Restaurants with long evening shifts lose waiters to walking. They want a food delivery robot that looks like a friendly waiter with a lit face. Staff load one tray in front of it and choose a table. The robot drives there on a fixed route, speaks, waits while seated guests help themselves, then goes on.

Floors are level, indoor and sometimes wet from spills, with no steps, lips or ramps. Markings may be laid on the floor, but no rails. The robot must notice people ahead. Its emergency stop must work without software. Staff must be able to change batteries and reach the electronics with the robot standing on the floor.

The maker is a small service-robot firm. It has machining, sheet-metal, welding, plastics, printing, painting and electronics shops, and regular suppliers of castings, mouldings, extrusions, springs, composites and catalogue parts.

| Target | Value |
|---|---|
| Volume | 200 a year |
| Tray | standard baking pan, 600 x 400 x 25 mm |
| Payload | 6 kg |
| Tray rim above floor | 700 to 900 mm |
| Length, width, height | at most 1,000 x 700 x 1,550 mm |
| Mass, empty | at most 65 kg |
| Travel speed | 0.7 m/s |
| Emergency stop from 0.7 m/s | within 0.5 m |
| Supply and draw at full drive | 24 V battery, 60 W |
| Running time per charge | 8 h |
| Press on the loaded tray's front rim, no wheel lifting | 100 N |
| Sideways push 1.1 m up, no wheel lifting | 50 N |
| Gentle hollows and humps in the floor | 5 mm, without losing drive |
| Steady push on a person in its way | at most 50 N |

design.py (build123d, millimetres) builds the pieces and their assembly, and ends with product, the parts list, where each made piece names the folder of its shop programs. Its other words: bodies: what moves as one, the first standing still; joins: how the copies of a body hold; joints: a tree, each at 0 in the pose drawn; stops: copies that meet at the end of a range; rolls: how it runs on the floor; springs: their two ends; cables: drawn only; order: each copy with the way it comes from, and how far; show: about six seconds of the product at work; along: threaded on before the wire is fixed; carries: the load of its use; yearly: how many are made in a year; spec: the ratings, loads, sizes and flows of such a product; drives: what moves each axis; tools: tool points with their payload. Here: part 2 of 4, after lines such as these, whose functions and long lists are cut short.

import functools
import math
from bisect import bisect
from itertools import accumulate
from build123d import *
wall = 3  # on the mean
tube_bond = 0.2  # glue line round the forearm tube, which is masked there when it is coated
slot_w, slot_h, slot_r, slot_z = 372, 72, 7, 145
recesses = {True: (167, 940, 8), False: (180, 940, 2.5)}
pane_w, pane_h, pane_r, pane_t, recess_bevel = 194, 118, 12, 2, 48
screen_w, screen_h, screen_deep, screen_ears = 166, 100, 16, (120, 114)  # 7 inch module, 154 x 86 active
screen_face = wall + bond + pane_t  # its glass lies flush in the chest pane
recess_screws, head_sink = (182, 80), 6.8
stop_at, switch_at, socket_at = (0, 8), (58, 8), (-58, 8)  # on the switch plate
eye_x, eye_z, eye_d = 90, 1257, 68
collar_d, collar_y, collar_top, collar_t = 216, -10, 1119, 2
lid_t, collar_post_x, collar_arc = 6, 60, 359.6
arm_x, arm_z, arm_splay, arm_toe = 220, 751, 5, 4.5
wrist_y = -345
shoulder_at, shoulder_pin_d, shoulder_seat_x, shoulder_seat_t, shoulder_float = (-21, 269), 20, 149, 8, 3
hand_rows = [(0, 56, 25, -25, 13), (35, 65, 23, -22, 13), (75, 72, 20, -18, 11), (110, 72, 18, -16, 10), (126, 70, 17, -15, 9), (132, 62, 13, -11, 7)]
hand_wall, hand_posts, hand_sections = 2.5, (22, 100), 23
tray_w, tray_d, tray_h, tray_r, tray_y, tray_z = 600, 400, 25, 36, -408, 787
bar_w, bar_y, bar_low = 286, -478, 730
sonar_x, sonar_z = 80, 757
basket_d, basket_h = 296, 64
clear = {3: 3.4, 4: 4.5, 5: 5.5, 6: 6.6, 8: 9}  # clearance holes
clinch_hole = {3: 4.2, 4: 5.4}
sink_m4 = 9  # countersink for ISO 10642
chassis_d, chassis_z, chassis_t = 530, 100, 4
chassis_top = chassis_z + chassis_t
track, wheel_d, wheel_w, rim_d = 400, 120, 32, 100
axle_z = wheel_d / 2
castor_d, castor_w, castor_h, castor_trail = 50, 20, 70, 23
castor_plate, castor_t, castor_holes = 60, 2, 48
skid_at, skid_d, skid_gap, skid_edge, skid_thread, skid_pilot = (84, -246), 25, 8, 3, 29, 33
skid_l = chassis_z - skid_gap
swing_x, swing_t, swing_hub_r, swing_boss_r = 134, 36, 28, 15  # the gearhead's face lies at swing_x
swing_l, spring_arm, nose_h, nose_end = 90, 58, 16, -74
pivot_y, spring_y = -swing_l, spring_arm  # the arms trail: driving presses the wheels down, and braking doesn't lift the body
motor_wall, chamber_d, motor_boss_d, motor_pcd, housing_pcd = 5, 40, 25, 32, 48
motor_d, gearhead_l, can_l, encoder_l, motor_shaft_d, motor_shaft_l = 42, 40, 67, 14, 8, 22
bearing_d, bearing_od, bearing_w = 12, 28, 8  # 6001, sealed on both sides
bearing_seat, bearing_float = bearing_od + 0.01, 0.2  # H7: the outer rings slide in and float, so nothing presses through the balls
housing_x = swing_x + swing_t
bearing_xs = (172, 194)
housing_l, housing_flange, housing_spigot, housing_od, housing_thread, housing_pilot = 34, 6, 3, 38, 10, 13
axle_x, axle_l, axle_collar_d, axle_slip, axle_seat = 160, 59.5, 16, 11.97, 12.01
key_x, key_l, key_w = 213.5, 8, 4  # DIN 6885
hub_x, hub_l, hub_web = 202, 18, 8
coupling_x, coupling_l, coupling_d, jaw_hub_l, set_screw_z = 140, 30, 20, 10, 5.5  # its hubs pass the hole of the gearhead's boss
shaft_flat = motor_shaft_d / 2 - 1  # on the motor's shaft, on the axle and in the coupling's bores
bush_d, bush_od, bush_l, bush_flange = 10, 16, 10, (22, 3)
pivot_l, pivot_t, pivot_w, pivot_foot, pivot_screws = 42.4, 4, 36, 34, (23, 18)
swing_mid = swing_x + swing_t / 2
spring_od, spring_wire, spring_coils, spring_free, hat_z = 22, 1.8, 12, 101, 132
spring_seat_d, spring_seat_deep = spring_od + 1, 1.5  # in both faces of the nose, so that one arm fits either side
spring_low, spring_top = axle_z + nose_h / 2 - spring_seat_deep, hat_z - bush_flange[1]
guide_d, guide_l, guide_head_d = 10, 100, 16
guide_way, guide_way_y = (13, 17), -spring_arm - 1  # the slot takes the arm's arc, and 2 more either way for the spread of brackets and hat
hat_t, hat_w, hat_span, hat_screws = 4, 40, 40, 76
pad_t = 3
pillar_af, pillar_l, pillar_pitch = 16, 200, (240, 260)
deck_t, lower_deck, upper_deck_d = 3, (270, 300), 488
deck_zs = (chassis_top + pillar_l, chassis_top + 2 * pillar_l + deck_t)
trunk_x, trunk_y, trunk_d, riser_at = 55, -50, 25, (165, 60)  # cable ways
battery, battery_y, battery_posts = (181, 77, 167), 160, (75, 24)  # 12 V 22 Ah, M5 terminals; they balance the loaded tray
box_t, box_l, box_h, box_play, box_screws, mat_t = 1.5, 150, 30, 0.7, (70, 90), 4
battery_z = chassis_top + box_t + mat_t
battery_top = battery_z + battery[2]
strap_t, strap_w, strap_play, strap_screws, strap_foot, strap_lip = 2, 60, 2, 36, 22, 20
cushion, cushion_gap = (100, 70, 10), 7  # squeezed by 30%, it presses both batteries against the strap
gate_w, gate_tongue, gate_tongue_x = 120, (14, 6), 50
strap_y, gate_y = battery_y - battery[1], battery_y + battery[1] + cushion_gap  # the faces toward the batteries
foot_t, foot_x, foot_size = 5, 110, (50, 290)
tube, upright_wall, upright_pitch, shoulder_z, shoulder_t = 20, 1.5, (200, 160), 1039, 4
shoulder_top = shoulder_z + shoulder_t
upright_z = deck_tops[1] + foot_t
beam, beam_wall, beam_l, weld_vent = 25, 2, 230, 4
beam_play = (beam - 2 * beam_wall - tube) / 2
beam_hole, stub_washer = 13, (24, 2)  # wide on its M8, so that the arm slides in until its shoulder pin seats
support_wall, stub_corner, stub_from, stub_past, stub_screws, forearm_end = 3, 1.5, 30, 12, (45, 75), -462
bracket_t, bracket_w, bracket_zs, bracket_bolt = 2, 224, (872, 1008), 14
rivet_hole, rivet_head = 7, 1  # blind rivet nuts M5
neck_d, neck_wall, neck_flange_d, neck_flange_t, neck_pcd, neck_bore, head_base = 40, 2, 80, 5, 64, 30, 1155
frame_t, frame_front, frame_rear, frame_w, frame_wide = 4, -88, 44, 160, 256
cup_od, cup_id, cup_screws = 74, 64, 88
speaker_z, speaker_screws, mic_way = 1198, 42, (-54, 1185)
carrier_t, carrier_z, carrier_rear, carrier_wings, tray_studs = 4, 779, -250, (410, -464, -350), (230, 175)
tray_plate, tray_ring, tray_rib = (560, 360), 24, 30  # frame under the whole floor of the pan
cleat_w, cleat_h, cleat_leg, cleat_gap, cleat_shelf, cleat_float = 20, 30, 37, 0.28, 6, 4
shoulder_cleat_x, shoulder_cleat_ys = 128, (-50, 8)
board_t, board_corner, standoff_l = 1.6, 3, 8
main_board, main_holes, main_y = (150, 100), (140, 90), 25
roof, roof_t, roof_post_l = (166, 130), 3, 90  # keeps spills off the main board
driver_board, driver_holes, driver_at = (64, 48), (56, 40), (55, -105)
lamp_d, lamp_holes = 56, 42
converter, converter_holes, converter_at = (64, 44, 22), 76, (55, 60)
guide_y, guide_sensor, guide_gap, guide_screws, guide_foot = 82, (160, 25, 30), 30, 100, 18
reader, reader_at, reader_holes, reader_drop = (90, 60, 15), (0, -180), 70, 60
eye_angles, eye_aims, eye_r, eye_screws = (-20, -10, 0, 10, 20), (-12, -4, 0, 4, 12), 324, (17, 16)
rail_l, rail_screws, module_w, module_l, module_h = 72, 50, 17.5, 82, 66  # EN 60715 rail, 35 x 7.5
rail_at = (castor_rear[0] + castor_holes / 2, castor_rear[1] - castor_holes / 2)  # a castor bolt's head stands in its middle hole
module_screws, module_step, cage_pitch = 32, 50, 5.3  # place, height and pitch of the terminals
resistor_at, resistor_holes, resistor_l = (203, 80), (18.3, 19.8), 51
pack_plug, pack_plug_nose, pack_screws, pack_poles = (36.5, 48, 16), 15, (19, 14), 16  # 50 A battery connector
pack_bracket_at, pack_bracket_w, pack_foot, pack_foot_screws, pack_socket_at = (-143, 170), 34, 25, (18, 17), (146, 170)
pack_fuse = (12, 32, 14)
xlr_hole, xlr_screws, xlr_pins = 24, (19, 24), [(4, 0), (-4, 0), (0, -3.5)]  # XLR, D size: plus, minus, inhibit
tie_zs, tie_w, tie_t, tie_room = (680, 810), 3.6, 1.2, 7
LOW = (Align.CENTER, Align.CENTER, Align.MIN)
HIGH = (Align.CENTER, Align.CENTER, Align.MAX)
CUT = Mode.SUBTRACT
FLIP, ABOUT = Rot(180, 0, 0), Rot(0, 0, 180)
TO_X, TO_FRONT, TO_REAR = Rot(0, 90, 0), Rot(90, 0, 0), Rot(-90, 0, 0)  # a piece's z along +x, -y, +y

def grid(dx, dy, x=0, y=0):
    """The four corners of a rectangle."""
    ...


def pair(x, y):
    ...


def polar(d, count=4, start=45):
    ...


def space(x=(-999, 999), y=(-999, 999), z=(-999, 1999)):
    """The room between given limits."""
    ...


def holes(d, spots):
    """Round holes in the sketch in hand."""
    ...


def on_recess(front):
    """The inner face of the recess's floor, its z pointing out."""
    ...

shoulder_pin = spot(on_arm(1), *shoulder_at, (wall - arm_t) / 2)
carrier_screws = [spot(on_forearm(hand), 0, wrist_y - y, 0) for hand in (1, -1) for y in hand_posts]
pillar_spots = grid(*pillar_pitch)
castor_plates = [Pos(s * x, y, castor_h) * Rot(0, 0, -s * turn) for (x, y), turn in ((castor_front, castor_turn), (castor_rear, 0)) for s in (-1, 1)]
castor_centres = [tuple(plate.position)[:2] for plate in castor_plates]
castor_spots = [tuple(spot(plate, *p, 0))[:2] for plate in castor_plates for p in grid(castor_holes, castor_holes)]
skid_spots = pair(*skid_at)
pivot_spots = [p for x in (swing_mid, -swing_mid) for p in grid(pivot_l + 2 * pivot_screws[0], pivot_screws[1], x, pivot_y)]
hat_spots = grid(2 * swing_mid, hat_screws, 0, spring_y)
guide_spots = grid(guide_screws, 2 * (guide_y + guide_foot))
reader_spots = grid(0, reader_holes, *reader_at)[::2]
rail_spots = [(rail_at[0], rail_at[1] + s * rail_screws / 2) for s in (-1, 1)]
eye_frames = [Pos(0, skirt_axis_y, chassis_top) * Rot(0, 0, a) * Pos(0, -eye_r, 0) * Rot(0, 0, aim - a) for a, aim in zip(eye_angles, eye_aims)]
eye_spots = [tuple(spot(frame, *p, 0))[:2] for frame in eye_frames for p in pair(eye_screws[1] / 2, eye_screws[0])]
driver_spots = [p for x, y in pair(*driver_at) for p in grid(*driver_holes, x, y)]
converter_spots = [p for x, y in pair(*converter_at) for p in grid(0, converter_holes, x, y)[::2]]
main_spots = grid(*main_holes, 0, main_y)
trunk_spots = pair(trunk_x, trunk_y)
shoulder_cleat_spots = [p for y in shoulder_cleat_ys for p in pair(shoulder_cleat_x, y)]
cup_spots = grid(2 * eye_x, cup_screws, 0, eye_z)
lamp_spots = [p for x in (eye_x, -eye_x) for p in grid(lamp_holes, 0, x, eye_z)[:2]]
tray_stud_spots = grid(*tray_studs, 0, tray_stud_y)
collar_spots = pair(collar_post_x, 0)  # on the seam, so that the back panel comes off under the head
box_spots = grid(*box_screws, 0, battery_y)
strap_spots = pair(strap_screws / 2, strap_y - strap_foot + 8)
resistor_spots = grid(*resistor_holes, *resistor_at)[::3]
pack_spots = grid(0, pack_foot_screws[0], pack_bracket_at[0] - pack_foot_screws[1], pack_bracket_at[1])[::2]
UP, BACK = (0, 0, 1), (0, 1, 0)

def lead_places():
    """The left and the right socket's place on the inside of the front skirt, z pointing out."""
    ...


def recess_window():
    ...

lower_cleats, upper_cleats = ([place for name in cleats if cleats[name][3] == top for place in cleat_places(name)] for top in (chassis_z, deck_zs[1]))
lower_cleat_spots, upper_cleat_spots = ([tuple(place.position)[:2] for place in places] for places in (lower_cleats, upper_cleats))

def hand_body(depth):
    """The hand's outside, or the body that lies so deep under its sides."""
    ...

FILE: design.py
def make_hand():
    deep = wrist_y - forearm_end + 1
    with BuildPart() as inside:  # sleeve, rib and bosses
        with BuildSketch(Plane.XZ):
            RectangleRounded(tube + 5, tube + 5, 4)
            Rectangle(hand_wall, 60)
        extrude(amount=hand_rows[-1][0])
        with Locations(*[(0, -y, 0) for y in hand_posts]):
            Cylinder(8, 30, align=LOW)
    with BuildPart() as hand:
        add(hand_body(0) & space(y=(-999, -1)))
        add((hand_body(hand_wall) & space(y=(hand_wall - hand_rows[-1][0], 0))) - inside.part, mode=CUT)
        with BuildSketch(Plane.XZ):
            RectangleRounded(tube + 2 * tube_bond, tube + 2 * tube_bond, 3)
        extrude(amount=deep, mode=CUT)
        with Locations(*[(0, -y, 0) for y in hand_posts]):
            Cylinder(5.3, 30, align=LOW, mode=CUT)
            Cylinder(3.2, tube / 2 + 4, align=HIGH, mode=CUT)  # room for the screws' tips
    return hand.part


# ---------------------------------------------------------------- drive units
def turned(*outline):
    """Revolves an outline of (diameter, z) about z, in the part in hand."""
    with BuildSketch(Plane.XZ, mode=Mode.PRIVATE) as section:
        Polygon(*[(d / 2, z) for d, z in outline], align=None)
    revolve(section.sketch, Axis.Z)


def bent(path, t, width, r=None):
    """Sheet folded along a path of (y, z) in its middle, as wide as given in x, in the part in hand."""
    with BuildLine(Plane.YZ, mode=Mode.PRIVATE) as line:
        FilletPolyline(*path, radius=(r or t) + t / 2)
    start = Plane(line.wire() @ 0, x_dir=(1, 0, 0), z_dir=line.wire() % 0)
    sweep(start * Face.make_rect(width, t), line.wire())


def swing_outline():
    with BuildSketch() as outline:
        Circle(swing_hub_r)
        with Locations((0, swing_l)):
            Circle(swing_boss_r)
        lean = math.asin((swing_hub_r - swing_boss_r) / swing_l)
        flank = [(r * math.cos(lean), y + r * math.sin(lean)) for r, y in ((swing_hub_r, 0), (swing_boss_r, swing_l))]
        Polygon(*flank, *[(-x, y) for x, y in flank[::-1]], align=None)
        with Locations((0, nose_end / 2)):
            RectangleRounded(nose_h, -nose_end, 3)
        fillet([v for v in outline.vertices() if -swing_hub_r < v.Y < -swing_hub_r / 2], 10)
    return outline.sketch


def make_swing_arm():
    with BuildPart() as arm:
        extrude(swing_outline(), swing_t)
        with Locations((0, 0, swing_t)):
            CounterBoreHole(motor_boss_d / 2 + 0.05, chamber_d / 2, swing_t - motor_wall)
            with Locations(*polar(motor_pcd)):
                Hole(clear[4] / 2)
            with Locations(*polar(housing_pcd)):
                Hole(2, housing_thread)  # M4
                Hole(1.65, housing_pilot)
            with Locations((0, swing_l)):
                Hole(bush_od / 2)
        chamfer([e for e in arm.edges().filter_by(GeomType.CIRCLE).group_by(Axis.Z)[-1] if e.is_closed and e.radius > 5], 0.5)
        with BuildSketch(Plane.YZ):
            with Locations((guide_way_y, swing_t / 2)):
                SlotOverall(*guide_way[::-1])
        extrude(amount=nose_h, both=True, mode=CUT)
        with Locations(*[Pos(s * nose_h / 2, -spring_arm, swing_t / 2) * Rot(0, s * 90, 0) for s in (1, -1)]):
            Hole(spring_seat_d / 2, spring_seat_deep)
    return arm.part


circlip_groove = (29.4, 1.3)  # DIN 472, 28 x 1.2
spigot_d = chamber_d - 0.04


def housing_outline():
    groove, floor = bearing_xs[0] - bearing_float - housing_x, bearing_xs[1] + bearing_w - housing_x
    return [(bearing_od + 1, -housing_spigot), (spigot_d - 1, -housing_spigot), (spigot_d, 0.5 - housing_spigot), (spigot_d, 0), (2 * swing_hub_r, 0),
            (2 * swing_hub_r, housing_flange), (housing_od, housing_flange), (housing_od, housing_l - 1), (housing_od - 2, housing_l),
            (bearing_od - 4, housing_l), (bearing_od - 4, floor), (bearing_seat, floor), (bearing_seat, groove), (circlip_groove[0], groove),
            (circlip_groove[0], groove - circlip_groove[1]), (bearing_seat, groove - circlip_groove[1]), (bearing_seat, 0.5 - housing_spigot)]


def make_bearing_housing():
    with BuildPart() as housing:
        turned(*housing_outline())
        with Locations(*[(x, y, housing_flange) for x, y in polar(housing_pcd)]):
            Hole(clear[4] / 2, housing_flange)
    return housing.part


axle_steps = [x - axle_x for x in (bearing_xs[0], bearing_xs[0] + bearing_w, bearing_xs[1], bearing_xs[1] + bearing_w)]
axle_stub_d, key_deep, axle_thread, axle_pilot = motor_shaft_d - 0.02, 2.5, 12, 15


def make_axle():
    a, b, c, d = axle_steps
    with BuildPart() as axle:
        turned((0, 0), (axle_stub_d - 1, 0), (axle_stub_d, 0.5), (axle_stub_d, jaw_hub_l), (axle_slip - 1, jaw_hub_l), (axle_slip, jaw_hub_l + 0.5),
               (axle_slip, a), (axle_seat, a), (axle_seat, b), (axle_collar_d, b), (axle_collar_d, c),
               (axle_seat, c), (axle_seat, d), (axle_slip, d), (axle_slip, axle_l - 0.5), (axle_slip - 1, axle_l), (0, axle_l))
        add(space(x=(shaft_flat, 20), z=(-1, jaw_hub_l)), mode=CUT)
        with BuildSketch(Plane((bearing_d / 2 - key_deep, 0, key_x - axle_x), (0, 0, 1), (1, 0, 0))):
            SlotOverall(key_l, key_w)
        extrude(amount=key_w, mode=CUT)
        with Locations((0, 0, axle_l)):
            Hole(2.5, axle_thread)  # M5
            Hole(2.1, axle_pilot)
    return axle.part


hub_faces = (track / 2 - wheel_w / 2 - hub_x, track / 2 + wheel_w / 2 - hub_x)
hub_dish_d, hub_boss_d, hub_floor, keyway_to = rim_d - 12, 26, hub_faces[1] - hub_web, 7.8
spacer_size, sleeve_size = (axle_collar_d, bearing_d + 0.1, hub_floor), (bush_d - 0.04, 6.4, pivot_l)


def bushing(d, bore, length):
    with BuildPart() as ring:
        turned((bore, 0), (d - 0.6, 0), (d, 0.3), (d, length - 0.3), (d - 0.6, length), (bore, length))
    return ring.part


def make_wheel_spacer():
    return bushing(*spacer_size)


def make_pivot_sleeve():
    return bushing(*sleeve_size)


pivot_path = [(pivot_foot, chassis_z - axle_z - pivot_t / 2), (pivot_t / 2, chassis_z - axle_z - pivot_t / 2), (pivot_t / 2, -swing_boss_r)]


def make_pivot_bracket():
    with BuildPart() as bracket:
        bent(pivot_path, pivot_t, pivot_w)
        fillet(bracket.edges().filter_by(Axis.Y).group_by(Axis.Z)[0], 12)
        with Locations(TO_FRONT):
            Cylinder(3.1, 4 * pivot_t, mode=CUT)
        with Locations(*[(x, y, chassis_z - axle_z) for x, y in pair(pivot_screws[1] / 2, pivot_screws[0])]):
            Hole(clear[6] / 2, pivot_t)
    return bracket.part


def hat(half, low, top, foot):
    """The path of a hat section."""
    return [(-foot, low), (-half, low), (-half, top), (half, top), (half, low), (foot, low)]


spring_hat_path = hat(hat_span / 2, hat_t / 2, hat_z - chassis_top + hat_t / 2, hat_screws / 2 + 9)


def make_spring_hat():
    with BuildPart() as bridge:
        bent(spring_hat_path, hat_t, hat_w)
        Hole(4.1)  # the guide bolt's shoulder seats round it
        with GridLocations(0, hat_screws, 1, 2):
            Hole(clear[4] / 2)
    return bridge.part


def make_suspension_spring():
    with BuildPart() as spring:
        with BuildSketch():
            Circle(spring_od / 2)
            Circle(spring_od / 2 - spring_wire, mode=CUT)
        extrude(amount=spring_top - spring_low)
    return spring.part


def make_antitip_skid():
    with BuildPart() as skid:
        Cylinder(skid_d / 2, skid_l, align=LOW)
        chamfer(skid.edges().group_by(Axis.Z)[0], skid_edge)
        with Locations((0, 0, skid_l)):
            Hole(4, skid_thread)  # M8
            Hole(3.4, skid_pilot)
    return skid.part


# ---------------------------------------------------------------- frame
def make_chassis_plate():
    with BuildPart() as plate:
        with BuildSketch():
            Circle(chassis_d / 2)
            with Locations(*[Pos(0, 0, -castor_h) * place for place in castor_plates]):
                RectangleRounded(castor_holes + 18, castor_holes + 18, 9)
            with Locations(*skid_spots):
                Circle(skid_d / 2)
            with Locations(*pair(track / 2, 0)):
                RectangleRounded(wheel_w + 8, wheel_d - 6, 5, mode=CUT)
            holes(spring_od + 9, pair(swing_mid, spring_y))
            holes(trunk_d, trunk_spots)
            holes(clear[8], skid_spots + pillar_spots)
            holes(clear[6], castor_spots + pivot_spots)
            holes(clear[4], reader_spots)
            with Locations(*pair(gate_tongue_x, gate_y + strap_t - chassis_t / 2)):  # the gate's tongues bear on the rear of these slots
                SlotCenterToCenter(gate_tongue[0], chassis_t, mode=CUT)
            holes(4, lower_cleat_spots + hat_spots + box_spots + strap_spots + guide_spots + rail_spots + eye_spots + pack_spots)  # M4
            holes(3, resistor_spots)  # M3
        extrude(amount=chassis_t)
    return plate.part


def make_lower_deck():
    with BuildPart() as deck:
        with BuildSketch():
            RectangleRounded(*lower_deck, 20)
            holes(clear[8], pillar_spots)
            holes(trunk_d, trunk_spots)
            holes(clinch_hole[3], driver_spots)
            holes(clinch_hole[4], converter_spots)
        extrude(amount=deck_t)
    return deck.part


def make_upper_deck():
    with BuildPart() as deck:
        with BuildSketch():
            Circle(upper_deck_d / 2)
            with Locations((0, 160)):  # air rises here; over the drivers the deck is closed against spills
                RectangleRounded(130, 80, 20, mode=CUT)
            holes(clear[8], pillar_spots)
            holes(trunk_d, trunk_spots + [riser_at])
            holes(clinch_hole[3], main_spots)
            with Locations(*[Pos(0, 0, -deck_zs[1]) * place for place in upper_cleats]):
                SlotCenterToCenter(cleat_float, clear[4], rotation=90, mode=CUT)
        extrude(amount=deck_t)
    return deck.part


pillar_thread, pillar_pilot = 22, 26


def make_pillar():
    with BuildPart() as pillar:
        with BuildSketch():
            RegularPolygon(pillar_af / 2, 6, major_radius=False)
        extrude(amount=pillar_l)
        with Locations((0, 0, 0), (0, 0, pillar_l)):
            Cylinder(4, 2 * pillar_thread, mode=CUT)  # M8
            Cylinder(3.4, 2 * pillar_pilot, mode=CUT)
    return pillar.part


box_half = battery[0] / 2 + box_play + box_t / 2
battery_tray_path = [(-box_half, box_h), (-box_half, box_t / 2), (box_half, box_t / 2), (box_half, box_h)]


def in_box(spots):
    """Places on the chassis as the battery tray has them, whose x runs toward the hatch."""
    return [(y - battery_y, -x) for x, y in spots]


def make_battery_tray():
    """A channel in which the batteries slide out through the hatch."""
    with BuildPart() as tray:
        bent(battery_tray_path, box_t, box_l)
        with BuildSketch():
            for d, spots in ((clear[4], in_box(box_spots)), (6, in_box(guide_spots[2:]))):  # its screws; room for the tips of others
                with Locations(*spots):
                    Circle(d / 2)
        extrude(amount=box_t, mode=CUT)
    return tray.part


def make_battery_mat():
    """The batteries slide on it, over the tray's sunk screws."""
    with BuildPart() as mat:
        with BuildSketch():
            RectangleRounded(box_l, battery[0] - 3, 5)
        extrude(amount=mat_t)
        with Locations(*[(x, y, mat_t) for x, y in in_box(box_spots)]):
            CounterSinkHole(clear[4] / 2, sink_m4 / 2, counter_sink_angle=90)
    return mat.part


strap_z = battery_top + strap_play + strap_t / 2
gate_top = strap_z + strap_lip
gate_spots = pair(strap_screws / 2, gate_top - 8)
strap_path = [(strap_y - strap_foot, chassis_top + strap_t / 2), (strap_y - strap_t / 2, chassis_top + strap_t / 2), (strap_y - strap_t / 2, strap_z),
              (gate_y - strap_t / 2, strap_z), (gate_y - strap_t / 2, gate_top)]


def make_battery_strap():
    """Stays on the chassis; the gate closes it at the rear."""
    with BuildPart() as strap:
        bent(strap_path, strap_t, strap_w)
        with Locations(*[(x, y, chassis_top + strap_t) for x, y in strap_spots]):
            Hole(clear[4] / 2, strap_t)
        with Locations(*[Pos(x, gate_y, z) * TO_REAR for x, z in gate_spots]):
            Hole(clinch_hole[4] / 2, strap_t)
    return strap.part


def make_battery_gate():
    """Its y is the height over the chassis."""
    with BuildPart() as gate:
        with BuildSketch():
            with Locations((0, (gate_top - chassis_top) / 2)):
                RectangleRounded(gate_w, gate_top - chassis_top, 2)
            with Locations(*pair(gate_tongue_x, 0)):
                RectangleRounded(gate_tongue[0], 2 * gate_tongue[1], 2)
            holes(clear[4], [(x, z - chassis_top) for x, z in gate_spots])
        extrude(amount=strap_t)
    return gate.part


def make_battery_cushion():
    with BuildPart() as pad:
        Box(*cushion, align=LOW)
    return pad.part


pack_bracket_path = [(pack_foot, strap_t / 2), (strap_t / 2, strap_t / 2), (strap_t / 2, pack_socket_at[1] - chassis_top + pack_plug[0] / 2)]


def make_connector_bracket():
    """Its x runs toward the hatch, and its foot outward."""
    x, z = pack_socket_at[0] + pack_screws[1] - pack_bracket_at[1], pack_socket_at[1] - chassis_top
    with BuildPart() as bracket:
        bent(pack_bracket_path, strap_t, pack_bracket_w)
        fillet(bracket.edges().filter_by(Axis.Y).group_by(Axis.Z)[-1], 5)
        with Locations(*[(*p, strap_t) for p in pair(pack_foot_screws[0] / 2, pack_foot_screws[1])]):
            Hole(clear[4] / 2, strap_t)
        with Locations(*[Pos(x, 0, z + s * pack_screws[0] / 2) * TO_FRONT for s in (1, -1)]):
            Hole(clear[3] / 2, strap_t)
    return bracket.part


def make_mast_foot():
    with BuildPart() as foot:
        with BuildSketch():
            RectangleRounded(*foot_size, 8)
            holes(clear[8], [(pillar_pitch[0] / 2 - foot_x, s * pillar_pitch[1] / 2) for s in (-1, 1)])
        extrude(amount=foot_t)
    return foot.part


def square_tube(size, thick, length):
    """Square tube along z, in the part in hand."""
    with BuildSketch(mode=Mode.PRIVATE) as section:
        RectangleRounded(size, size, thick + 1)
        RectangleRounded(size - 2 * thick, size - 2 * thick, 1, mode=CUT)
    extrude(section.sketch, length)


upright_l, rail_tube_l = shoulder_z - upright_z, upright_pitch[1] - tube
bracket_bolt_zs = (bracket_zs[0] - bracket_bolt, bracket_zs[1] + bracket_bolt)


def make_upright():
    with BuildPart() as upright:
        square_tube(tube, upright_wall, upright_l)
        with Locations(*[Pos(0, 0, z - upright_z) * TO_FRONT for z in bracket_bolt_zs]):
            Cylinder(rivet_hole / 2, tube, align=LOW, mode=CUT)
    return upright.part


def make_waist_rail():
    with BuildPart() as rail:
        square_tube(tube, upright_wall, rail_tube_l)
        with Locations(Pos(0, 0, rail_tube_l / 4) * TO_FRONT):
            Cylinder(weld_vent / 2, tube, align=LOW, mode=CUT)
    return rail.part


beam_holes = [beam_l / 2 + s * x for x in stub_screws for s in (-1, 1)]


def make_waist_beam():
    with BuildPart() as socket:
        square_tube(beam, beam_wall, beam_l)
        with Locations(*[Pos(beam_play, 0, z) * TO_REAR for z in beam_holes]):
            Cylinder(beam_hole / 2, beam, align=LOW, mode=CUT)
    return socket.part


def make_shoulder_plate():
    with BuildPart() as plate:
        with BuildSketch():
            RectangleRounded(2 * shoulder_cleat_x + 24, upright_pitch[1] + 2 * tube, 16)
            holes(trunk_d, [(0, 0)])
            holes(clear[5], polar(neck_pcd, start=0))
            with GridLocations(0, upright_pitch[1] - 32, 1, 2):
                RectangleRounded(140, 40, 12, mode=CUT)
            holes(4, shoulder_cleat_spots + collar_spots)  # M4
        extrude(amount=shoulder_t)
    return plate.part


stub_l = arm_x + stub_past - stub_from


def make_arm_stub():
    with BuildPart() as stub:
        with BuildSketch():
            RectangleRounded(tube, tube, stub_corner)  # solid, so that its screws have a full thread
        extrude(amount=stub_l)
        with Locations(*[Pos(0, 0, x - stub_from) * TO_REAR for x in stub_screws]):
            Cylinder(4, 2 * tube, mode=CUT)  # M8
    return stub.part


forearm_from = tube / 2 / math.cos(math.radians(arm_toe))  # from the elbow to the mitre


def make_forearm_tube():
    with BuildPart() as forearm:
        square_tube(tube, support_wall, -forearm_end)
        split(bisect_by=Plane(Pos(0, 0, forearm_from) * Rot(0, -arm_toe, 0)))
        with Locations(*[Pos(0, 0, y - wrist_y) * TO_FRONT for y in hand_posts]):
            Cylinder(2.5, 2 * tube, mode=CUT)  # M5 through both walls
    return forearm.part


def panel_bracket_path(front):
    y, z, lean = recesses[front]
    low, top = bracket_zs
    face = [(bracket_t / 2 / math.cos(math.radians(lean)) - y + (h - z) * math.tan(math.radians(lean)), h) for h in bracket_zs]
    foot = -(upright_pitch[1] + tube + bracket_t) / 2 - rivet_head
    return [(foot, low - bracket_bolt - 10), (foot, low), *face, (foot, top), (foot, top + bracket_bolt + 10)]


def panel_bracket(front):
    with BuildPart() as bracket:
        bent(panel_bracket_path(front), bracket_t, bracket_w)
        with BuildSketch(Plane(on_recess(front))):
            add(recess_window())
            with Locations(*grid(*recess_screws)):
                Circle(clinch_hole[3] / 2)
            if front:
                with Locations(*grid(*screen_ears)):
                    Circle(1.5)  # clinch studs M3
        extrude(amount=-2 * bracket_t, mode=CUT)
        with Locations(*[Pos(x, -upright_pitch[1] / 2, z) * TO_FRONT for z in bracket_bolt_zs for x in (upright_pitch[0] / 2, -upright_pitch[0] / 2)]):
            Cylinder(clear[6] / 2, tube, align=LOW, mode=CUT)  # wide on its M5, to be set on the welded mast
    return bracket.part


def make_chest_bracket():
    return panel_bracket(True)


def make_back_bracket():
    return panel_bracket(False)


def make_neck_flange():
    with BuildPart() as flange:
        with BuildSketch():
            Circle(neck_flange_d / 2)
            holes(neck_bore, [(0, 0)])
            holes(5, polar(neck_pcd, start=0))  # M5
        extrude(amount=neck_flange_t)
    return flange.part


neck_l = head_base - shoulder_top - 2 * neck_flange_t


def make_neck_post():
    with BuildPart() as post:
        with BuildSketch():
            Circle(neck_d / 2)
            Circle(neck_d / 2 - neck_wall, mode=CUT)
        extrude(amount=neck_l)
    return post.part


head_frame_path = [(frame_front + frame_t / 2, eye_z + cup_screws / 2 + 12), (frame_front + frame_t / 2, head_base + frame_t / 2), (frame_rear, head_base + frame_t / 2)]


def make_head_frame():
    with BuildPart() as frame:
        bent(head_frame_path, frame_t, frame_w)
        with BuildSketch(Plane.XZ.offset(-frame_front)):
            with Locations((0, eye_z)):
                RectangleRounded(frame_wide, cup_screws + 24, 28)
        extrude(amount=-frame_t)
        with BuildSketch(Plane.XZ.offset(-frame_front)):
            for d, spots in ((20, pair(eye_x, eye_z)), (clear[4], cup_spots), (clinch_hole[3], lamp_spots), (48, [(0, speaker_z)]),
                             (3, grid(speaker_screws, speaker_screws, 0, speaker_z)), (12, [mic_way])):
                with Locations(*spots):
                    Circle(d / 2)
        extrude(amount=-frame_t, mode=CUT)
        with BuildSketch(Plane.XY.offset(head_base)):
            Circle(trunk_d / 2)
            with Locations(*polar(neck_pcd, start=0)):
                Circle(clear[5] / 2)
        extrude(amount=frame_t, mode=CUT)
    return frame.part


carrier_path = [(carrier_rear, carrier_z + carrier_t / 2), (bar_y + carrier_t / 2, carrier_z + carrier_t / 2),
                (bar_y + carrier_t / 2, bar_low + carrier_t / 2), (bar_y + 24, bar_low + carrier_t / 2)]


def make_tray_carrier():
    """Bridges the hands under the tray; its front is the bar that holds the two sonars."""
    with BuildPart() as carrier:
        bent(carrier_path, carrier_t, bar_w)
        with BuildSketch(Plane.XY.offset(carrier_z)):
            with Locations((0, sum(carrier_wings[1:]) / 2)):
                RectangleRounded(carrier_wings[0], carrier_wings[2] - carrier_wings[1], 12)
        extrude(amount=carrier_t)
        fillet([e for e in carrier.edges().filter_by(Axis.Z) if math.dist((abs(e.center().X), e.center().Y), (bar_w / 2, carrier_wings[2])) < 1], 20)
        with BuildSketch(Plane.XY.offset(carrier_z)):
            with Locations(*[(p.X, p.Y) for p in carrier_screws]):
                SlotCenterToCenter(8, clear[5])  # takes up the spread of the welded arms
            with Locations(*tray_stud_spots):
                Circle(3.5)
        extrude(amount=carrier_t, mode=CUT)
        with Locations(*[Pos(x, bar_y, z) * TO_FRONT for x, z in pair(sonar_x, sonar_z)]):
            Cylinder(9.15, 4 * carrier_t, mode=CUT)
    return carrier.part


def make_tray_plate():
    """Bonded under the pan's whole floor; knurled nuts on its four studs draw it onto the carrier."""
    rib_x, deep = tray_studs[0] / 2, (tray_plate[1] - tray_rib) / 2 - tray_ring
    outer = (rib_x + tray_rib / 2, tray_plate[0] / 2 - tray_ring)
    with BuildPart() as plate:
        with BuildSketch():
            RectangleRounded(*tray_plate, 20)
            with GridLocations(0, deep + tray_rib, 1, 2):
                RectangleRounded(tray_studs[0] - tray_rib, deep, 15, mode=CUT)
            with GridLocations(sum(outer), deep + tray_rib, 2, 2):
                RectangleRounded(outer[1] - outer[0], deep, 15, mode=CUT)
            holes(5, [(x, y - tray_y) for x, y in tray_stud_spots])  # clinch studs M5
        extrude(amount=tray_z - carrier_z - carrier_t)
    return plate.part


def make_board_roof():
    with BuildPart() as plate:
        with BuildSketch():
            RectangleRounded(*roof, 8)
            holes(clear[3], grid(*main_holes))
        extrude(amount=roof_t)
    return plate.part


guide_bracket_path = [(guide_foot + 10, chassis_z - bracket_t / 2), (bracket_t / 2, chassis_z - bracket_t / 2), (bracket_t / 2, guide_gap + 2)]
guide_screw_z = guide_gap + guide_sensor[2] / 2


def make_track_bracket():
    with BuildPart() as bracket:
        bent(guide_bracket_path, bracket_t, guide_screws + 30)
        with Locations(*[(x, y, chassis_z) for x, y in pair(guide_screws / 2, guide_foot)]):
            Hole(clear[4] / 2, bracket_t)
        with BuildSketch(Plane.XZ):  # slots set the gap over the tape
            with Locations(*pair(guide_screws / 2, guide_screw_z + 2)):
                SlotCenterToCenter(14, clear[4], rotation=90)
        extrude(amount=-bracket_t, mode=CUT)
    return bracket.part


eye_bracket_path = [(eye_screws[0] + 9, bracket_t / 2), (bracket_t / 2, bracket_t / 2), (bracket_t / 2, slot_z - chassis_top + 16)]


def make_infrared_bracket():
    with BuildPart() as bracket:
        bent(eye_bracket_path, bracket_t, 32)
        fillet(bracket.edges().filter_by(Axis.Y).group_by(Axis.Z)[-1], 8)
        with Locations(*[(x, y, bracket_t) for x, y in pair(eye_screws[1] / 2, eye_screws[0])]):
            Hole(clear[4] / 2, bracket_t)
        with Locations(Pos(0, 0, slot_z - chassis_top) * TO_FRONT):
            Cylinder(9.15, 4 * bracket_t, mode=CUT)
    return bracket.part


# ---------------------------------------------------------------- circuit boards
def board(size, spots):
    with BuildPart() as bare:
        with BuildSketch():
            RectangleRounded(*size, board_corner)
            holes(3.2, grid(*spots))
        extrude(amount=board_t)
    return bare.part


def make_main_board():
    return board(main_board, main_holes)


def make_driver_board():
    return board(driver_board, driver_holes)


def make_eye_lamp_board():
    with BuildPart() as bare:
        with BuildSketch():
            Circle(lamp_d / 2)
            holes(3.2, pair(lamp_holes / 2, 0))
        extrude(amount=board_t)
    return bare.part


# ---------------------------------------------------------------- bought parts, to their catalogue sizes
heads = {"ISO4762": {3: (5.5, 3), 4: (7, 4), 5: (8.5, 5), 6: (10, 6), 8: (13, 8)},
         "ISO7380": {3: (5.7, 1.65), 4: (7.6, 2.2), 5: (9.5, 2.75), 6: (10.5, 3.3), 8: (14, 4.4)}}
hexagon_keys = {3: 2, 4: 2.5, 5: 3, 6: 4, 8: 5}
nuts = {3: (5.5, 2.4, 4), 5: (8, 4.7, 6.2), 6: (10, 5.2, 7), 8: (13, 6.8, 9.2)}


def hexagon(af, z, high, mode=Mode.ADD):
    extrude(Pos(0, 0, z) * Face(Wire.make_polygon(polar(af / math.cos(math.pi / 6), 6, 0))), high, dir=UP, mode=mode)


@functools.cache
def make_screw(norm, d, length):
    tip = [(0, -length), (0.8 * d, -length), (d, 0.1 * d - length)]
    with BuildPart() as screw:
        if norm in heads:
            wide, top = heads[norm][d]
            crown = [(wide, 0.9 * top), (0.9 * wide, top)] if norm == "ISO4762" else [(wide, 0.15 * top), (0.85 * wide, 0.6 * top), (0.5 * wide, top)]
            turned(*tip, (d, 0), (wide, 0), *crown, (0, top))
        else:
            top = 0
            turned(*tip, *([(d, -0.62 * d), (2.24 * d, 0)] if norm == "ISO10642" else [(d, 0)]), (0, 0))
        if norm != "ROD":
            hexagon(d / 2 if norm == "ISO4026" else hexagon_keys[d], top - 0.35 * d, d, CUT)
    return screw.part


flange_bolts = {5: (0.8, 8, 5.4, 11.8, 1), 8: (1.25, 13, 8.1, 18, 1.2)}  # DIN 6921: pitch, across flats, head, flange and its edge


def make_flange_bolt(d, length):
    pitch, af, high, flange, edge = flange_bolts[d]
    with BuildPart() as bolt:
        hexagon(af, 0, high)
        Cone(0.475 * af + 1.732 * high, 0.475 * af, high, align=LOW, mode=Mode.INTERSECT)
        turned((0, -length), (d - 1.4 * pitch, -length), (d, pitch - length), (d, 0), (flange, 0), (flange, edge), (af, edge + 0.22 * (flange - af)), (0, edge + 0.22 * (flange - af)))
    return bolt.part


@functools.cache
def make_lock_nut(d):
    af, high, whole_h = nuts[d]
    with BuildPart() as nut:
        hexagon(af, 0, high)
        Cylinder(0.47 * af, whole_h, align=LOW)
        Hole(d / 2)
    return nut.part


@functools.cache
def make_ring(bore, *steps):
    """A round part with a bore; steps are (diameter, from z, to z)."""
    with BuildPart() as ring:
        for d, low, top in steps:
            with Locations((0, 0, low)):
                Cylinder(d / 2, top - low, align=LOW)
        if bore:
            Hole(bore / 2)
    return ring.part


def make_bearing_ring(bore, d):
    with BuildPart() as ring:
        add(make_ring(bore, (d, 0, bearing_w)))
        chamfer(ring.edges().filter_by(GeomType.CIRCLE), 0.3)
    return ring.part


def make_grommet(hole, bore, panel):
    """Its lower lip is a cone, which leads it into the hole."""
    with BuildPart() as ring:
        turned((bore, 2), (hole + 4, 2), (hole + 5, 0), (hole, 0), (hole, -panel), (1.12 * hole, -panel), (hole - 1, -panel - 2.5), (bore, -panel - 2.5))
    return ring.part


@functools.cache
def make_hexagon(af, bore, length):
    with BuildPart() as piece:
        hexagon(af, 0, length)
        Hole(bore / 2)
    return piece.part


collar_post_l = collar_top - lid_t - shoulder_top


def make_post(af, d, length):
    """A hexagon spacer with a stud below and a thread above."""
    with BuildPart() as post:
        hexagon(af, 0, length)
        Cylinder(d / 2, 6, align=HIGH)
        with Locations((0, 0, length)):
            Hole(d / 2, 12)
    return post.part


def make_gearhead():
    with BuildPart() as box:
        Cylinder(motor_d / 2, gearhead_l, align=HIGH)
        chamfer(box.edges(), 0.4)
        Cylinder(motor_boss_d / 2, 2.5, align=LOW)
        with Locations(*polar(motor_pcd)):
            Hole(2, 8)
        Cylinder(motor_shaft_d / 2 + 0.1, 16, mode=CUT)
    return box.part


motor_plug = (0, motor_d / 2 + 3, -gearhead_l - can_l - encoder_l / 2)


def make_motor():
    with BuildPart() as motor:
        with Locations((0, 0, -gearhead_l)):
            Cylinder(motor_d / 2 - 0.1, can_l, align=HIGH)
        fillet(motor.edges().group_by(Axis.Z)[0], 1.2)
        with Locations((0, 0, -gearhead_l - can_l)):
            Cylinder(0.45 * motor_d, encoder_l, align=HIGH)  # Hall encoder under its cap
        with Locations(motor_plug):
            Box(16, 8, 6, align=(Align.CENTER, Align.MAX, Align.CENTER))  # six-way plug
    return motor.part


def make_motor_shaft():
    with BuildPart() as shaft:
        turned((0, -7.9), (motor_shaft_d, -7.9), (motor_shaft_d, motor_shaft_l - 0.4), (motor_shaft_d - 0.8, motor_shaft_l), (0, motor_shaft_l))
        add(space(x=(shaft_flat, 20), z=(motor_shaft_l - 16, 30)), mode=CUT)
    return shaft.part


def jaws(start):
    """Two opposite sectors of the coupling, in the sketch in hand."""
    for middle in (start, start + 180):
        Polygon(*[polar(d, 1, middle + side)[0] for d, side in ((13, -27), (30, -27), (30, 27), (13, 27))], align=None)


def make_coupling_hub():
    with BuildPart() as hub:
        with BuildSketch():
            Circle(motor_shaft_d / 2 + 0.01)
            with Locations((shaft_flat + 0.01, 0)):
                Rectangle(coupling_d, coupling_d, align=(Align.MIN, Align.CENTER), mode=CUT)
        bore = extrude(amount=jaw_hub_l, mode=Mode.PRIVATE)
        with BuildSketch(Plane.XY.offset(jaw_hub_l)):
            jaws(45)
            Circle(coupling_d / 2, mode=Mode.INTERSECT)
        extrude(amount=coupling_l - 2 * jaw_hub_l - 1)
        Cylinder(coupling_d / 2, jaw_hub_l, align=LOW)
        add(bore, mode=CUT)
        with Locations(Pos(0, 0, set_screw_z) * TO_X):
            Cylinder(2, coupling_d, align=LOW, mode=CUT)  # M4
    return hub.part


def make_coupling_spider():
    with BuildSketch() as gaps:
        jaws(45)
        jaws(-45)
    with BuildPart() as spider:
        with BuildSketch():
            Circle(coupling_d / 2)
            add(gaps.sketch, mode=CUT)
            holes(motor_shaft_d + 1, [(0, 0)])
        extrude(amount=coupling_l / 2 - jaw_hub_l, both=True)
    return spider.part


def make_circlip():
    with BuildPart() as clip:
        with BuildSketch():
            Circle(circlip_groove[0] / 2)
            with Locations((0, -0.6)):
                Circle(12.4, mode=CUT)
            with Locations(*pair(4.8, -11.5)):
                Circle(2.2)
            holes(2, pair(4.8, -11.5))
            with Locations((0, -14)):
                Rectangle(5.4, 10, mode=CUT)
        extrude(amount=1.2)
    return clip.part


def make_key():
    with BuildPart() as key:
        with BuildSketch():
            SlotOverall(key_l, key_w)
        extrude(amount=key_w)
    return key.part


def make_wheel_hub():
    """Dished, so that the outer bearing lies in the plane of the tread."""
    inner, outer = hub_faces
    with BuildPart() as hub:
        turned((bearing_d + 1, hub_floor), (hub_dish_d, hub_floor), (hub_dish_d, inner), (rim_d - 2, inner), (rim_d, inner + 1), (rim_d, outer),
               (hub_boss_d, outer), (hub_boss_d, hub_l), (bearing_d, hub_l), (bearing_d, hub_floor + 0.5))
        add(space((0, keyway_to), (-key_w / 2, key_w / 2)), mode=CUT)
    return hub.part


def make_tyre():
    with BuildPart() as tyre:
        Cylinder(wheel_d / 2, wheel_w)
        fillet(tyre.edges().filter_by(GeomType.CIRCLE), 4)
        Hole(rim_d / 2)
    return tyre.part


def make_guide_bolt():
    with BuildPart() as bolt:
        turned((0, -13), (8, -13), (8, -2.8), (6.25, -2.8), (6.25, 0), (guide_d, 0), (guide_d, guide_l), (guide_head_d, guide_l), (guide_head_d, guide_l + 7), (0, guide_l + 7))
        hexagon(5, guide_l + 2.8, 5, CUT)
    return bolt.part


def make_rubber_pad():
    with BuildPart() as pad:
        Cone(5.05, 6, pad_t, align=HIGH)
    return pad.part


def make_castor_plate():
    with BuildPart() as plate:
        with BuildSketch():
            RectangleRounded(castor_plate, castor_plate, 5)
            holes(6.2, grid(castor_holes, castor_holes))
        extrude(amount=-castor_t)
        turned((0, -castor_t), (29, -castor_t), (37, -5.6), (8, -5.6), (8, -12.2), (11.6, -12.2), (7.2, -14), (0, -14))  # upper race and king pin
    return plate.part


castor_axle = (-castor_trail, 0, castor_d / 2 - castor_h)

def make_castor_fork():
    top = -10
    with BuildPart() as fork:
        with BuildSketch(Plane.YZ):
            with Locations((0, top - castor_h)):
                RectangleRounded(25 + 2 * castor_t, 2 * castor_h, 5)
                RectangleRounded(25, 2 * castor_h - 2 * castor_t, 3, mode=CUT)
        extrude(amount=castor_d, both=True)
        with BuildSketch(Plane.XZ):
            with Locations(castor_axle[::2]):
                Circle(7.8)
            Polygon((-20, top), (-30.4, castor_axle[2] + 2), (-18.6, castor_axle[2] - 6.2), (20, top - 8), (20, top), align=None)
        extrude(amount=castor_d, both=True, mode=Mode.INTERSECT)
        turned((0, top), (40, top), (37, top + 4.2), (0, top + 4.2))  # lower race
        with Locations((0, 0, top)):
            Cylinder(4.1, 24, mode=CUT)
        with Locations(Pos(castor_axle) * TO_FRONT):
            Cylinder(3, 38.6)
            with Locations((0, 0, 16.5), (0, 0, -16.5)):
                Cylinder(5, 4)  # bolt head and nut
    return fork.part


def make_castor_wheel():
    with BuildPart() as wheel:
        with Locations(Pos(castor_axle) * TO_FRONT):
            Cylinder(castor_d / 2, castor_w)
            fillet(wheel.edges().filter_by(GeomType.CIRCLE), 3.2)
            with Locations((0, 0, castor_w / 2), (0, 0, -castor_w / 2)):
                Cylinder(16.5, 12, mode=CUT)
            Cylinder(7.4, 24.6)
            Cylinder(3.1, 40, mode=CUT)
    return wheel.part


def make_battery():
    with BuildPart() as block:
        with BuildSketch():
            RectangleRounded(*battery[:2], 4)
        extrude(amount=battery[2])
        with Locations(*[(x, y, battery[2]) for x, y in pair(*battery_posts)]):
            Cylinder(6, 2, align=LOW)  # terminals, with their ring lugs and boots
            Cylinder(4, 8, align=LOW)
    return block.part


def pack_housing(low, high):
    """One half of the battery connector, mated along y; its nose is the lower or the upper half of its height."""
    wide, long, thick = pack_plug
    add(space((-wide / 2, wide / 2), (0, long - pack_plug_nose), (0, thick)))
    add(space((-wide / 2, wide / 2), (0, long), (low * thick, high * thick)))
    with Locations(*[Pos(x, 0, thick / 2) * TO_REAR for x in (pack_poles / 2, -pack_poles / 2)]):
        Cylinder(4, 8, align=LOW, mode=CUT)


def make_battery_socket():
    with BuildPart() as socket:
        pack_housing(0, 0.5)
        with Locations(*pair(pack_screws[0] / 2, pack_screws[1])):
            Hole(clear[3] / 2)
    return socket.part


def make_battery_plug():
    with BuildPart() as plug:
        pack_housing(0.5, 1)
    return plug.part


def make_pack_fuse():
    with BuildPart() as holder:
        Box(*pack_fuse, align=(Align.MIN, Align.CENTER, Align.CENTER))
        fillet(holder.edges().filter_by(Axis.X), 2)
    return holder.part


def make_din_rail():
    with BuildPart() as rail:
        bent(hat(13, 7, 0.5, 17.5), 1, rail_l, 0.8)
        with GridLocations(rail_screws, 0, 2, 1):
            Hole(clear[4] / 2)
        Hole(6)
    return rail.part


@functools.cache
def make_rail_module(cages=1):
    """One unit of DIN 43880, with cages x cages terminals at each end; its foot snaps over the rail's lips."""
    with BuildPart() as module:
        with BuildSketch(Plane.YZ):
            half = [(17.5, 7.5), (17.5, 6.4), (16.9, 6.4), (17.9, 3), (module_l / 2, 3), (module_l / 2, module_step), (22.5, module_step), (22.5, module_h + 3)]
            Polygon(*half, *[(-y, z) for y, z in half[::-1]], align=None)
        extrude(amount=module_w / 2 - 0.1, both=True)
        with Locations(*[(0, y, module_step) for y in (-module_screws, module_screws)]), GridLocations(cage_pitch, cage_pitch, cages, cages):
            Cylinder(6.5 / cages, 8, mode=CUT)
    return module.part


def make_brake_resistor():
    with BuildPart() as resistor:
        with BuildSketch():
            Rectangle(27, 28)
            holes(3.2, grid(*resistor_holes)[::3])
        extrude(amount=2)
        Box(27, 14, 14, align=LOW)
        with Locations(Pos(0, 0, 8) * TO_X):
            Cylinder(1, resistor_l)  # solder tags
    return resistor.part


def make_mast_tie():
    """Closed round an upright and the leads along its face at -x."""
    with BuildPart() as tie:
        with BuildSketch():
            with Locations((-tie_room / 2, 0)):
                RectangleRounded(tube + tie_room + 2 * tie_t, tube + 2 * tie_t, 2.5 + tie_t)
                RectangleRounded(tube + tie_room, tube, 2.5, mode=CUT)
            with Locations((tube / 2 + 3, 0)):
                Rectangle(5, 6)  # ratchet head
        extrude(amount=tie_w)
    return tie.part


def make_lead_clip():
    """Open at one side, where the lead is pressed in."""
    with BuildPart() as clip:
        Box(16, 16, 1.5, align=HIGH)
        Box(9, 8, 7.5, align=HIGH)
        with Locations((0, 0, -1.5)):
            Box(6, 8, 4.5, align=HIGH, mode=CUT)
            Box(6, 8, 3.2, align=(Align.MIN, Align.CENTER, Align.MAX), mode=CUT)
    return clip.part


lead_socket, lead_nut = (-10, 8), (2, 2.5)  # the socket's ends from the flange's seat, and its nut's start and height in the nut's own frame
lead_plug_l, lead_plug_reach = 43, 6.5


def make_sonar_socket():
    with BuildPart() as socket:
        add(make_ring(0, (5, lead_socket[0], -7), (10, -7, lead_socket[1]), (13, -2, 0)))  # solder ends, housing and flange
        with Locations((0, 0, lead_socket[1])):
            Hole(4, 7)
        Cylinder(2.7, lead_socket[1] - 0.5, align=LOW)  # the insert with its contacts
    return socket.part


def make_sonar_socket_nut():
    with BuildPart() as nut:
        hexagon(12, *lead_nut)
        Hole(5.04)
    return nut.part


def make_sonar_plug():
    with BuildPart() as plug:
        add(make_ring(0, (8, 0, lead_plug_reach), (10, lead_plug_reach, 11), (12.5, 11, 33), (11, 33, lead_plug_l)))  # thread, ring, body and gland
        Cylinder(2.8, lead_plug_reach + 0.5, align=LOW, mode=CUT)  # the cup round its pins
    return plug.part


def make_converter():
    with BuildPart() as case:
        with BuildSketch():
            RectangleRounded(converter[1], converter_holes + 14, 5)
            holes(clear[4], grid(0, converter_holes)[::2])
        extrude(amount=3)
        Box(converter[1], converter[0], converter[2], align=LOW)
        with Locations((0, 0, converter[2])), GridLocations(6, 0, 6, 1):
            Box(3, converter[0], 8, mode=CUT)  # fins
    return case.part


def make_track_sensor():
    with BuildPart() as sensor:
        Box(*guide_sensor, align=(Align.CENTER, Align.MAX, Align.CENTER))
        fillet(sensor.edges().filter_by(Axis.X), 2)
        with Locations(*[Pos(x, 0, 0) * TO_REAR for x in (guide_screws / 2, -guide_screws / 2)]):
            Hole(2, 10)
    return sensor.part


def make_card_reader():
    with BuildPart() as case:
        with BuildSketch():
            RectangleRounded(*reader[:2], 6)
            holes(clear[4], pair(reader_holes / 2, 0))
        extrude(amount=-reader[2])
    return case.part


def make_bracket_nut():
    with BuildPart() as nut:
        turned((5, -12), (rivet_hole - 0.8, -12), (rivet_hole, -11.6), (rivet_hole, 0), (10, 0), (10, rivet_head), (5.6, rivet_head), (5.6, -6.5), (5, -6.5))
    return nut.part


def make_screen():
    with BuildPart() as screen:
        with BuildSketch(Plane.XY.offset(screen_face)):
            RectangleRounded(screen_w, screen_h, 3)
        extrude(amount=-screen_deep)
        with BuildSketch(Plane.XY.offset(-bracket_t)):
            with GridLocations(screen_ears[0], 0, 2, 1):
                RectangleRounded(14, screen_ears[1] + 10, 4)
            holes(clear[3], grid(*screen_ears))
        extrude(amount=-2)
    return screen.part


def make_speaker():
    with BuildPart() as speaker:
        with BuildSketch():
            RectangleRounded(52, 52, 5)
            holes(clear[3], grid(speaker_screws, speaker_screws))
        extrude(amount=1)
        turned((0, -32), (40, -32), (40, -18), (26, -18), (47, 0), (47, 1), (0, 1))  # basket and magnet
        with Locations((0, 0, 1)):
            Cone(8, 21, 10, align=HIGH, mode=CUT)  # the paper cone
    return speaker.part


def make_stop_body():
    with BuildPart() as body:
        Cylinder(14.75, 11, align=LOW)
        fillet(body.edges().group_by(Axis.Z)[-1], 1.2)
        Cylinder(11, 13, align=HIGH)
        with Locations((0, 0, 11)):
            Cylinder(9.15, 12, mode=CUT)
    return body.part


def make_stop_head():
    with BuildPart() as head:
        with Locations((0, 0, 20)):
            Cylinder(20, 19, align=LOW)
        fillet(head.edges().group_by(Axis.Z)[-1], 9.5)
        with Locations((0, 0, 10.2)):
            Cylinder(9, 20, align=LOW)
    return head.part


def make_stop_contacts():
    with BuildPart() as contacts:
        with Locations((0, 0, -13)):
            Box(29.5, 29.5, 6, align=HIGH)
        with Locations((0, 0, -19)):
            Box(19.7, 38, 28, align=HIGH)  # two contact blocks
    return contacts.part


def make_power_switch():
    with BuildPart() as body:
        Cylinder(11.5, 2, align=LOW)
        fillet(body.edges().group_by(Axis.Z)[-1], 1)
        Cylinder(9.85, 14, align=HIGH)
        with BuildSketch(Plane.XZ):  # sprung wings
            for s in (-1, 1):
                Polygon(*[(s * x, z) for x, z in ((9, -2), (10, -2), (10.7, -2.9), (9.6, -13), (9, -13))][::-s], align=None)
        extrude(amount=2.5, both=True)
        with Locations(Pos(0, 0, 2) * Rot(10, 0, 0)):
            Cylinder(8, 3.5)  # rocker
        with Locations((0, -3.5, -14), (0, 3.5, -14)):
            Box(4.8, 0.8, 8, align=HIGH)
    return body.part


def make_charge_socket():
    """Its contacts are sleeves deep in the insulator, out of reach of fingers and cutlery."""
    with BuildPart() as socket:
        with BuildSketch():
            RectangleRounded(26, 31, 3.5)
            holes(3.2, grid(*xlr_screws)[1:3])
        extrude(amount=2)
        Cylinder(xlr_hole / 2 - 0.2, 20, align=HIGH)
        with BuildSketch(Plane.XY.offset(2)):
            Circle(9.7)
            Circle(7.9, mode=CUT)
            with Locations(*xlr_pins):
                Circle(1.3)
        extrude(amount=-14, mode=CUT)
        with Locations((0, 12.5, 2)):
            Box(7, 2, 5, align=LOW)  # release tab
        with Locations(*[(x, y, -20) for x, y in xlr_pins]):
            Cylinder(1.4, 6, align=HIGH)  # solder cups
    return socket.part


def make_tray():
    with BuildPart() as pan:
        with BuildSketch(Plane.XY.offset(tray_h - 5)):
            RectangleRounded(tray_w, tray_d, tray_r)
        extrude(amount=5)
        fillet(pan.edges().filter_by(Plane.XY), 2.4)  # rolled rim
        for depth, mode in ((0, Mode.ADD), (1, CUT)):
            for z, less in ((depth, 15 + depth), (tray_h, 6 + depth)):
                with BuildSketch(Plane.XY.offset(z)):
                    RectangleRounded(tray_w - 2 * less, tray_d - 2 * less, tray_r - less)
            loft(mode=mode)
    return pan.part


def make_basket():
    with BuildPart() as basket:
        turned((0, 0), (basket_d - 76, 0), (basket_d - 46, 12), (basket_d - 14, basket_h - 8), (basket_d - 20, basket_h - 8), (basket_d - 51, 14), (basket_d - 77, 3), (0, 3))
        with Locations((0, 0, basket_h - 8)):
            Torus(basket_d / 2 - 8, 8)
    return basket.part


# ---------------------------------------------------------------- where each copy stands
def level(spots, z, turn=Location()):
    return [Pos(x, y, z) * turn for x, y in spots]


def each(frames, *places):
    return [frame * place for frame in frames for place in places]


def upright_at(spots, y, turn):
    return [Pos(x, y, z) * turn for x, z in spots]


def axial(x, *offset):
    """On both drive axles, x out from the middle."""
    return each(axles, Pos(x, 0, 0) * TO_X * Pos(*offset or (0, 0, 0)))


here, both = [Location()], [Location(), ABOUT]
sides = (1, -1)  # left, right
axles = [Pos(0, 0, axle_z) * turn for turn in (FLIP, ABOUT)]
castors = level(castor_centres, castor_h, Rot(0, 0, -90))
coupling_hubs = each(axial(coupling_x), Location(), Pos(0, 0, coupling_l) * FLIP)
chest, back = on_recess(True), ABOUT * on_recess(False)
stop_place, switch_place = (back * Pos(*at, wall + pane_t) for at in (stop_at, switch_at))
eye_nose = Pos(0, 0, slot_z - chassis_top) * TO_FRONT
guide_frames = [turn * Pos(0, guide_y, 0) for turn in both[::-1]]
modules = ["Fuse holder", "Circuit breaker", "Terminal block", "Drive relay"]
module_places = {name: Pos(rail_at[0], rail_at[1] + (1.5 - k) * module_w, chassis_top) * Rot(0, 0, 90) for k, name in enumerate(modules)}
battery_places = [Pos(0, battery_y + s * battery[1] / 2, battery_z) * turn for s, turn in zip(sides, both)]
socket_place = back * Pos(*socket_at, wall + pane_t)
pack_socket_place = Pos(pack_bracket_at[0], *pack_socket_at) * TO_X
pack_screw_spots = pair(pack_screws[0] / 2, pack_screws[1])
pack_plug_place = pack_socket_place * Pos(0, 2 * pack_plug[1] - pack_plug_nose, 0) * ABOUT
pack_fuse_place = battery_places[0] * Pos(battery[0] / 2, 0, battery[2] / 2)
lamp_y = frame_front + frame_t - standoff_l
board_zs = [z + standoff_l for z in deck_zs]
roof_z = board_zs[1] + board_t + roof_post_l
pivot_x = swing_mid - pivot_l / 2
beam_z = arm_z + beam_play
mast_spots = grid(*upright_pitch)
bracket_spots = [(x, z) for z in bracket_bolt_zs for x in (upright_pitch[0] / 2, -upright_pitch[0] / 2)]
mast_y = (upright_pitch[1] + tube) / 2
stub_places = [Pos(s * x, beam / 2 - beam_play, arm_z) * TO_REAR for s in sides for x in stub_screws]
pin_places = [Pos(s * shoulder_seat_x, shoulder_pin.Y, shoulder_pin.Z) * Rot(0, -s * 90, 0) for s in sides]
lead_plugs = each(lead_places(), Pos(0, 0, lead_socket[1] - lead_plug_reach))
head_lips = [f"{hand} {part} head lip" for part in ("upper", "lower") for hand in ("Left", "Right")]

at = {
    "Chassis plate": [Pos(0, 0, chassis_z)],
    "Chassis grommet": level(trunk_spots, chassis_top) + [Pos(0, 0, shoulder_top), Pos(0, 0, head_base + frame_t)],  # shoulder plate and head frame are as thick as the chassis
    "Rubber pad": level(pair(swing_mid, 0), chassis_z),
    "Castor plate": castor_plates, "Castor fork": castors, "Castor wheel": castors,
    "Castor spacer": level(castor_spots, castor_h),
    "Castor bolt": level(castor_spots, chassis_top),
    "Castor nut": each(castor_plates, *level(grid(castor_holes, castor_holes), -castor_t, FLIP)),
    "Antitip skid": level(skid_spots, skid_gap),
    "Skid screw": level(skid_spots, chassis_top),
    "Swing arm": axial(swing_x),
    "Pivot bush": each(axial(swing_x), Pos(0, swing_l, 0) * FLIP, Pos(0, swing_l, swing_t)),
    "Gearhead": axial(swing_x), "Motor": axial(swing_x), "Motor shaft": axial(swing_x),
    "Motor screw": each(axial(swing_x), *level(polar(motor_pcd), motor_wall)),
    "Coupling hub": coupling_hubs,
    "Coupling spider": axial(coupling_x + coupling_l / 2),
    "Coupling set screw": each(coupling_hubs, Pos(shaft_flat + 6, 0, set_screw_z) * TO_X),
    "Axle": axial(axle_x),
    "Bearing inner ring": each(axles, *[Pos(x, 0, 0) * TO_X for x in bearing_xs]),
    "Bearing outer ring": each(axles, *[Pos(x, 0, 0) * TO_X for x in bearing_xs]),
    "Bearing housing": axial(housing_x),
    "Circlip": axial(bearing_xs[0] - bearing_float - 1.25),
    "Housing screw": each(axial(housing_x), *level(polar(housing_pcd), housing_flange)),
    "Key": each(axial(key_x, bearing_d / 2 - key_deep, 0, 0), TO_X),
    "Wheel spacer": axial(hub_x),
    "Wheel hub": axial(hub_x),
    "Tyre": axial(track / 2),
    "Wheel washer": axial(hub_x + hub_l),
    "Wheel screw": axial(hub_x + hub_l + 1),
    "Pivot sleeve": axial(pivot_x, 0, swing_l, 0),
    "Pivot bracket": [Pos(s * swing_mid + way * pivot_l / 2, pivot_y, axle_z) * Rot(0, 0, -90 * way) for s in sides for way in (-s, s)],
    "Pivot bolt": axial(pivot_x + pivot_l + pivot_t, 0, swing_l, 0),
    "Pivot nut": each(axial(pivot_x - pivot_t, 0, swing_l, 0), FLIP),
    "Pivot bracket screw": level(pivot_spots, chassis_top),
    "Pivot bracket nut": level(pivot_spots, chassis_z - pivot_t, FLIP),
    "Suspension spring": level(pair(swing_mid, spring_y), spring_low),
    "Spring seat": level(pair(swing_mid, spring_y), spring_top),
    "Spring hat": level(pair(swing_mid, spring_y), chassis_top),
    "Hat screw": level(hat_spots, chassis_top + hat_t),
    "Guide bolt": level(pair(swing_mid, spring_y), hat_z, FLIP),
    "Guide nut": level(pair(swing_mid, spring_y), hat_z + hat_t),
    "Track bracket": guide_frames,
    "Track sensor": each(guide_frames, Pos(0, 0, guide_screw_z)),
    "Track sensor screw": each(guide_frames, *upright_at(pair(guide_screws / 2, guide_screw_z), bracket_t, TO_REAR)),
    "Track bracket screw": level(guide_spots, chassis_z - bracket_t, FLIP),
    "Reader standoff": level(reader_spots, chassis_z - reader_drop),
    "Reader top screw": level(reader_spots, chassis_top),
    "Card reader": level([reader_at], chassis_z - reader_drop, Rot(0, 0, 90)),
    "Reader screw": level(reader_spots, chassis_z - reader_drop - reader[2], FLIP),
    "Infrared bracket": eye_frames,
    "Infrared sensor": each(eye_frames, eye_nose),
    "Infrared nut": each(eye_frames, eye_nose),
    "Infrared bracket screw": level(eye_spots, chassis_top + bracket_t),
    "DIN rail": level([rail_at], chassis_top, Rot(0, 0, 90)),
    "Rail screw": level(rail_spots, chassis_top + 1),
    **{name: [place] for name, place in module_places.items()},
    "Brake resistor": level([resistor_at], chassis_top),
    "Resistor screw": level(resistor_spots, chassis_top + 2),
    "Battery tray": level([(0, battery_y)], chassis_top, Rot(0, 0, 90)),
    "Battery mat": level([(0, battery_y)], chassis_top + box_t, Rot(0, 0, 90)),
    "Battery tray screw": level(box_spots, battery_z),
    "Battery": battery_places,
    "Pack fuse": [pack_fuse_place],
    "Battery socket": [pack_socket_place], "Battery plug": [pack_plug_place],
    "Connector bracket": level([pack_bracket_at], chassis_top, Rot(0, 0, 90)),
    "Connector bracket screw": level(pack_spots, chassis_top + strap_t),
    "Battery socket screw": each([pack_socket_place], *level(pack_screw_spots, pack_plug[2])),
    "Battery socket nut": each([pack_socket_place], *level(pack_screw_spots, -strap_t, FLIP)),
    "Battery strap": here,
    "Strap screw": level(strap_spots, chassis_top + strap_t),
    "Gate nut": upright_at(gate_spots, gate_y - strap_t, TO_FRONT),
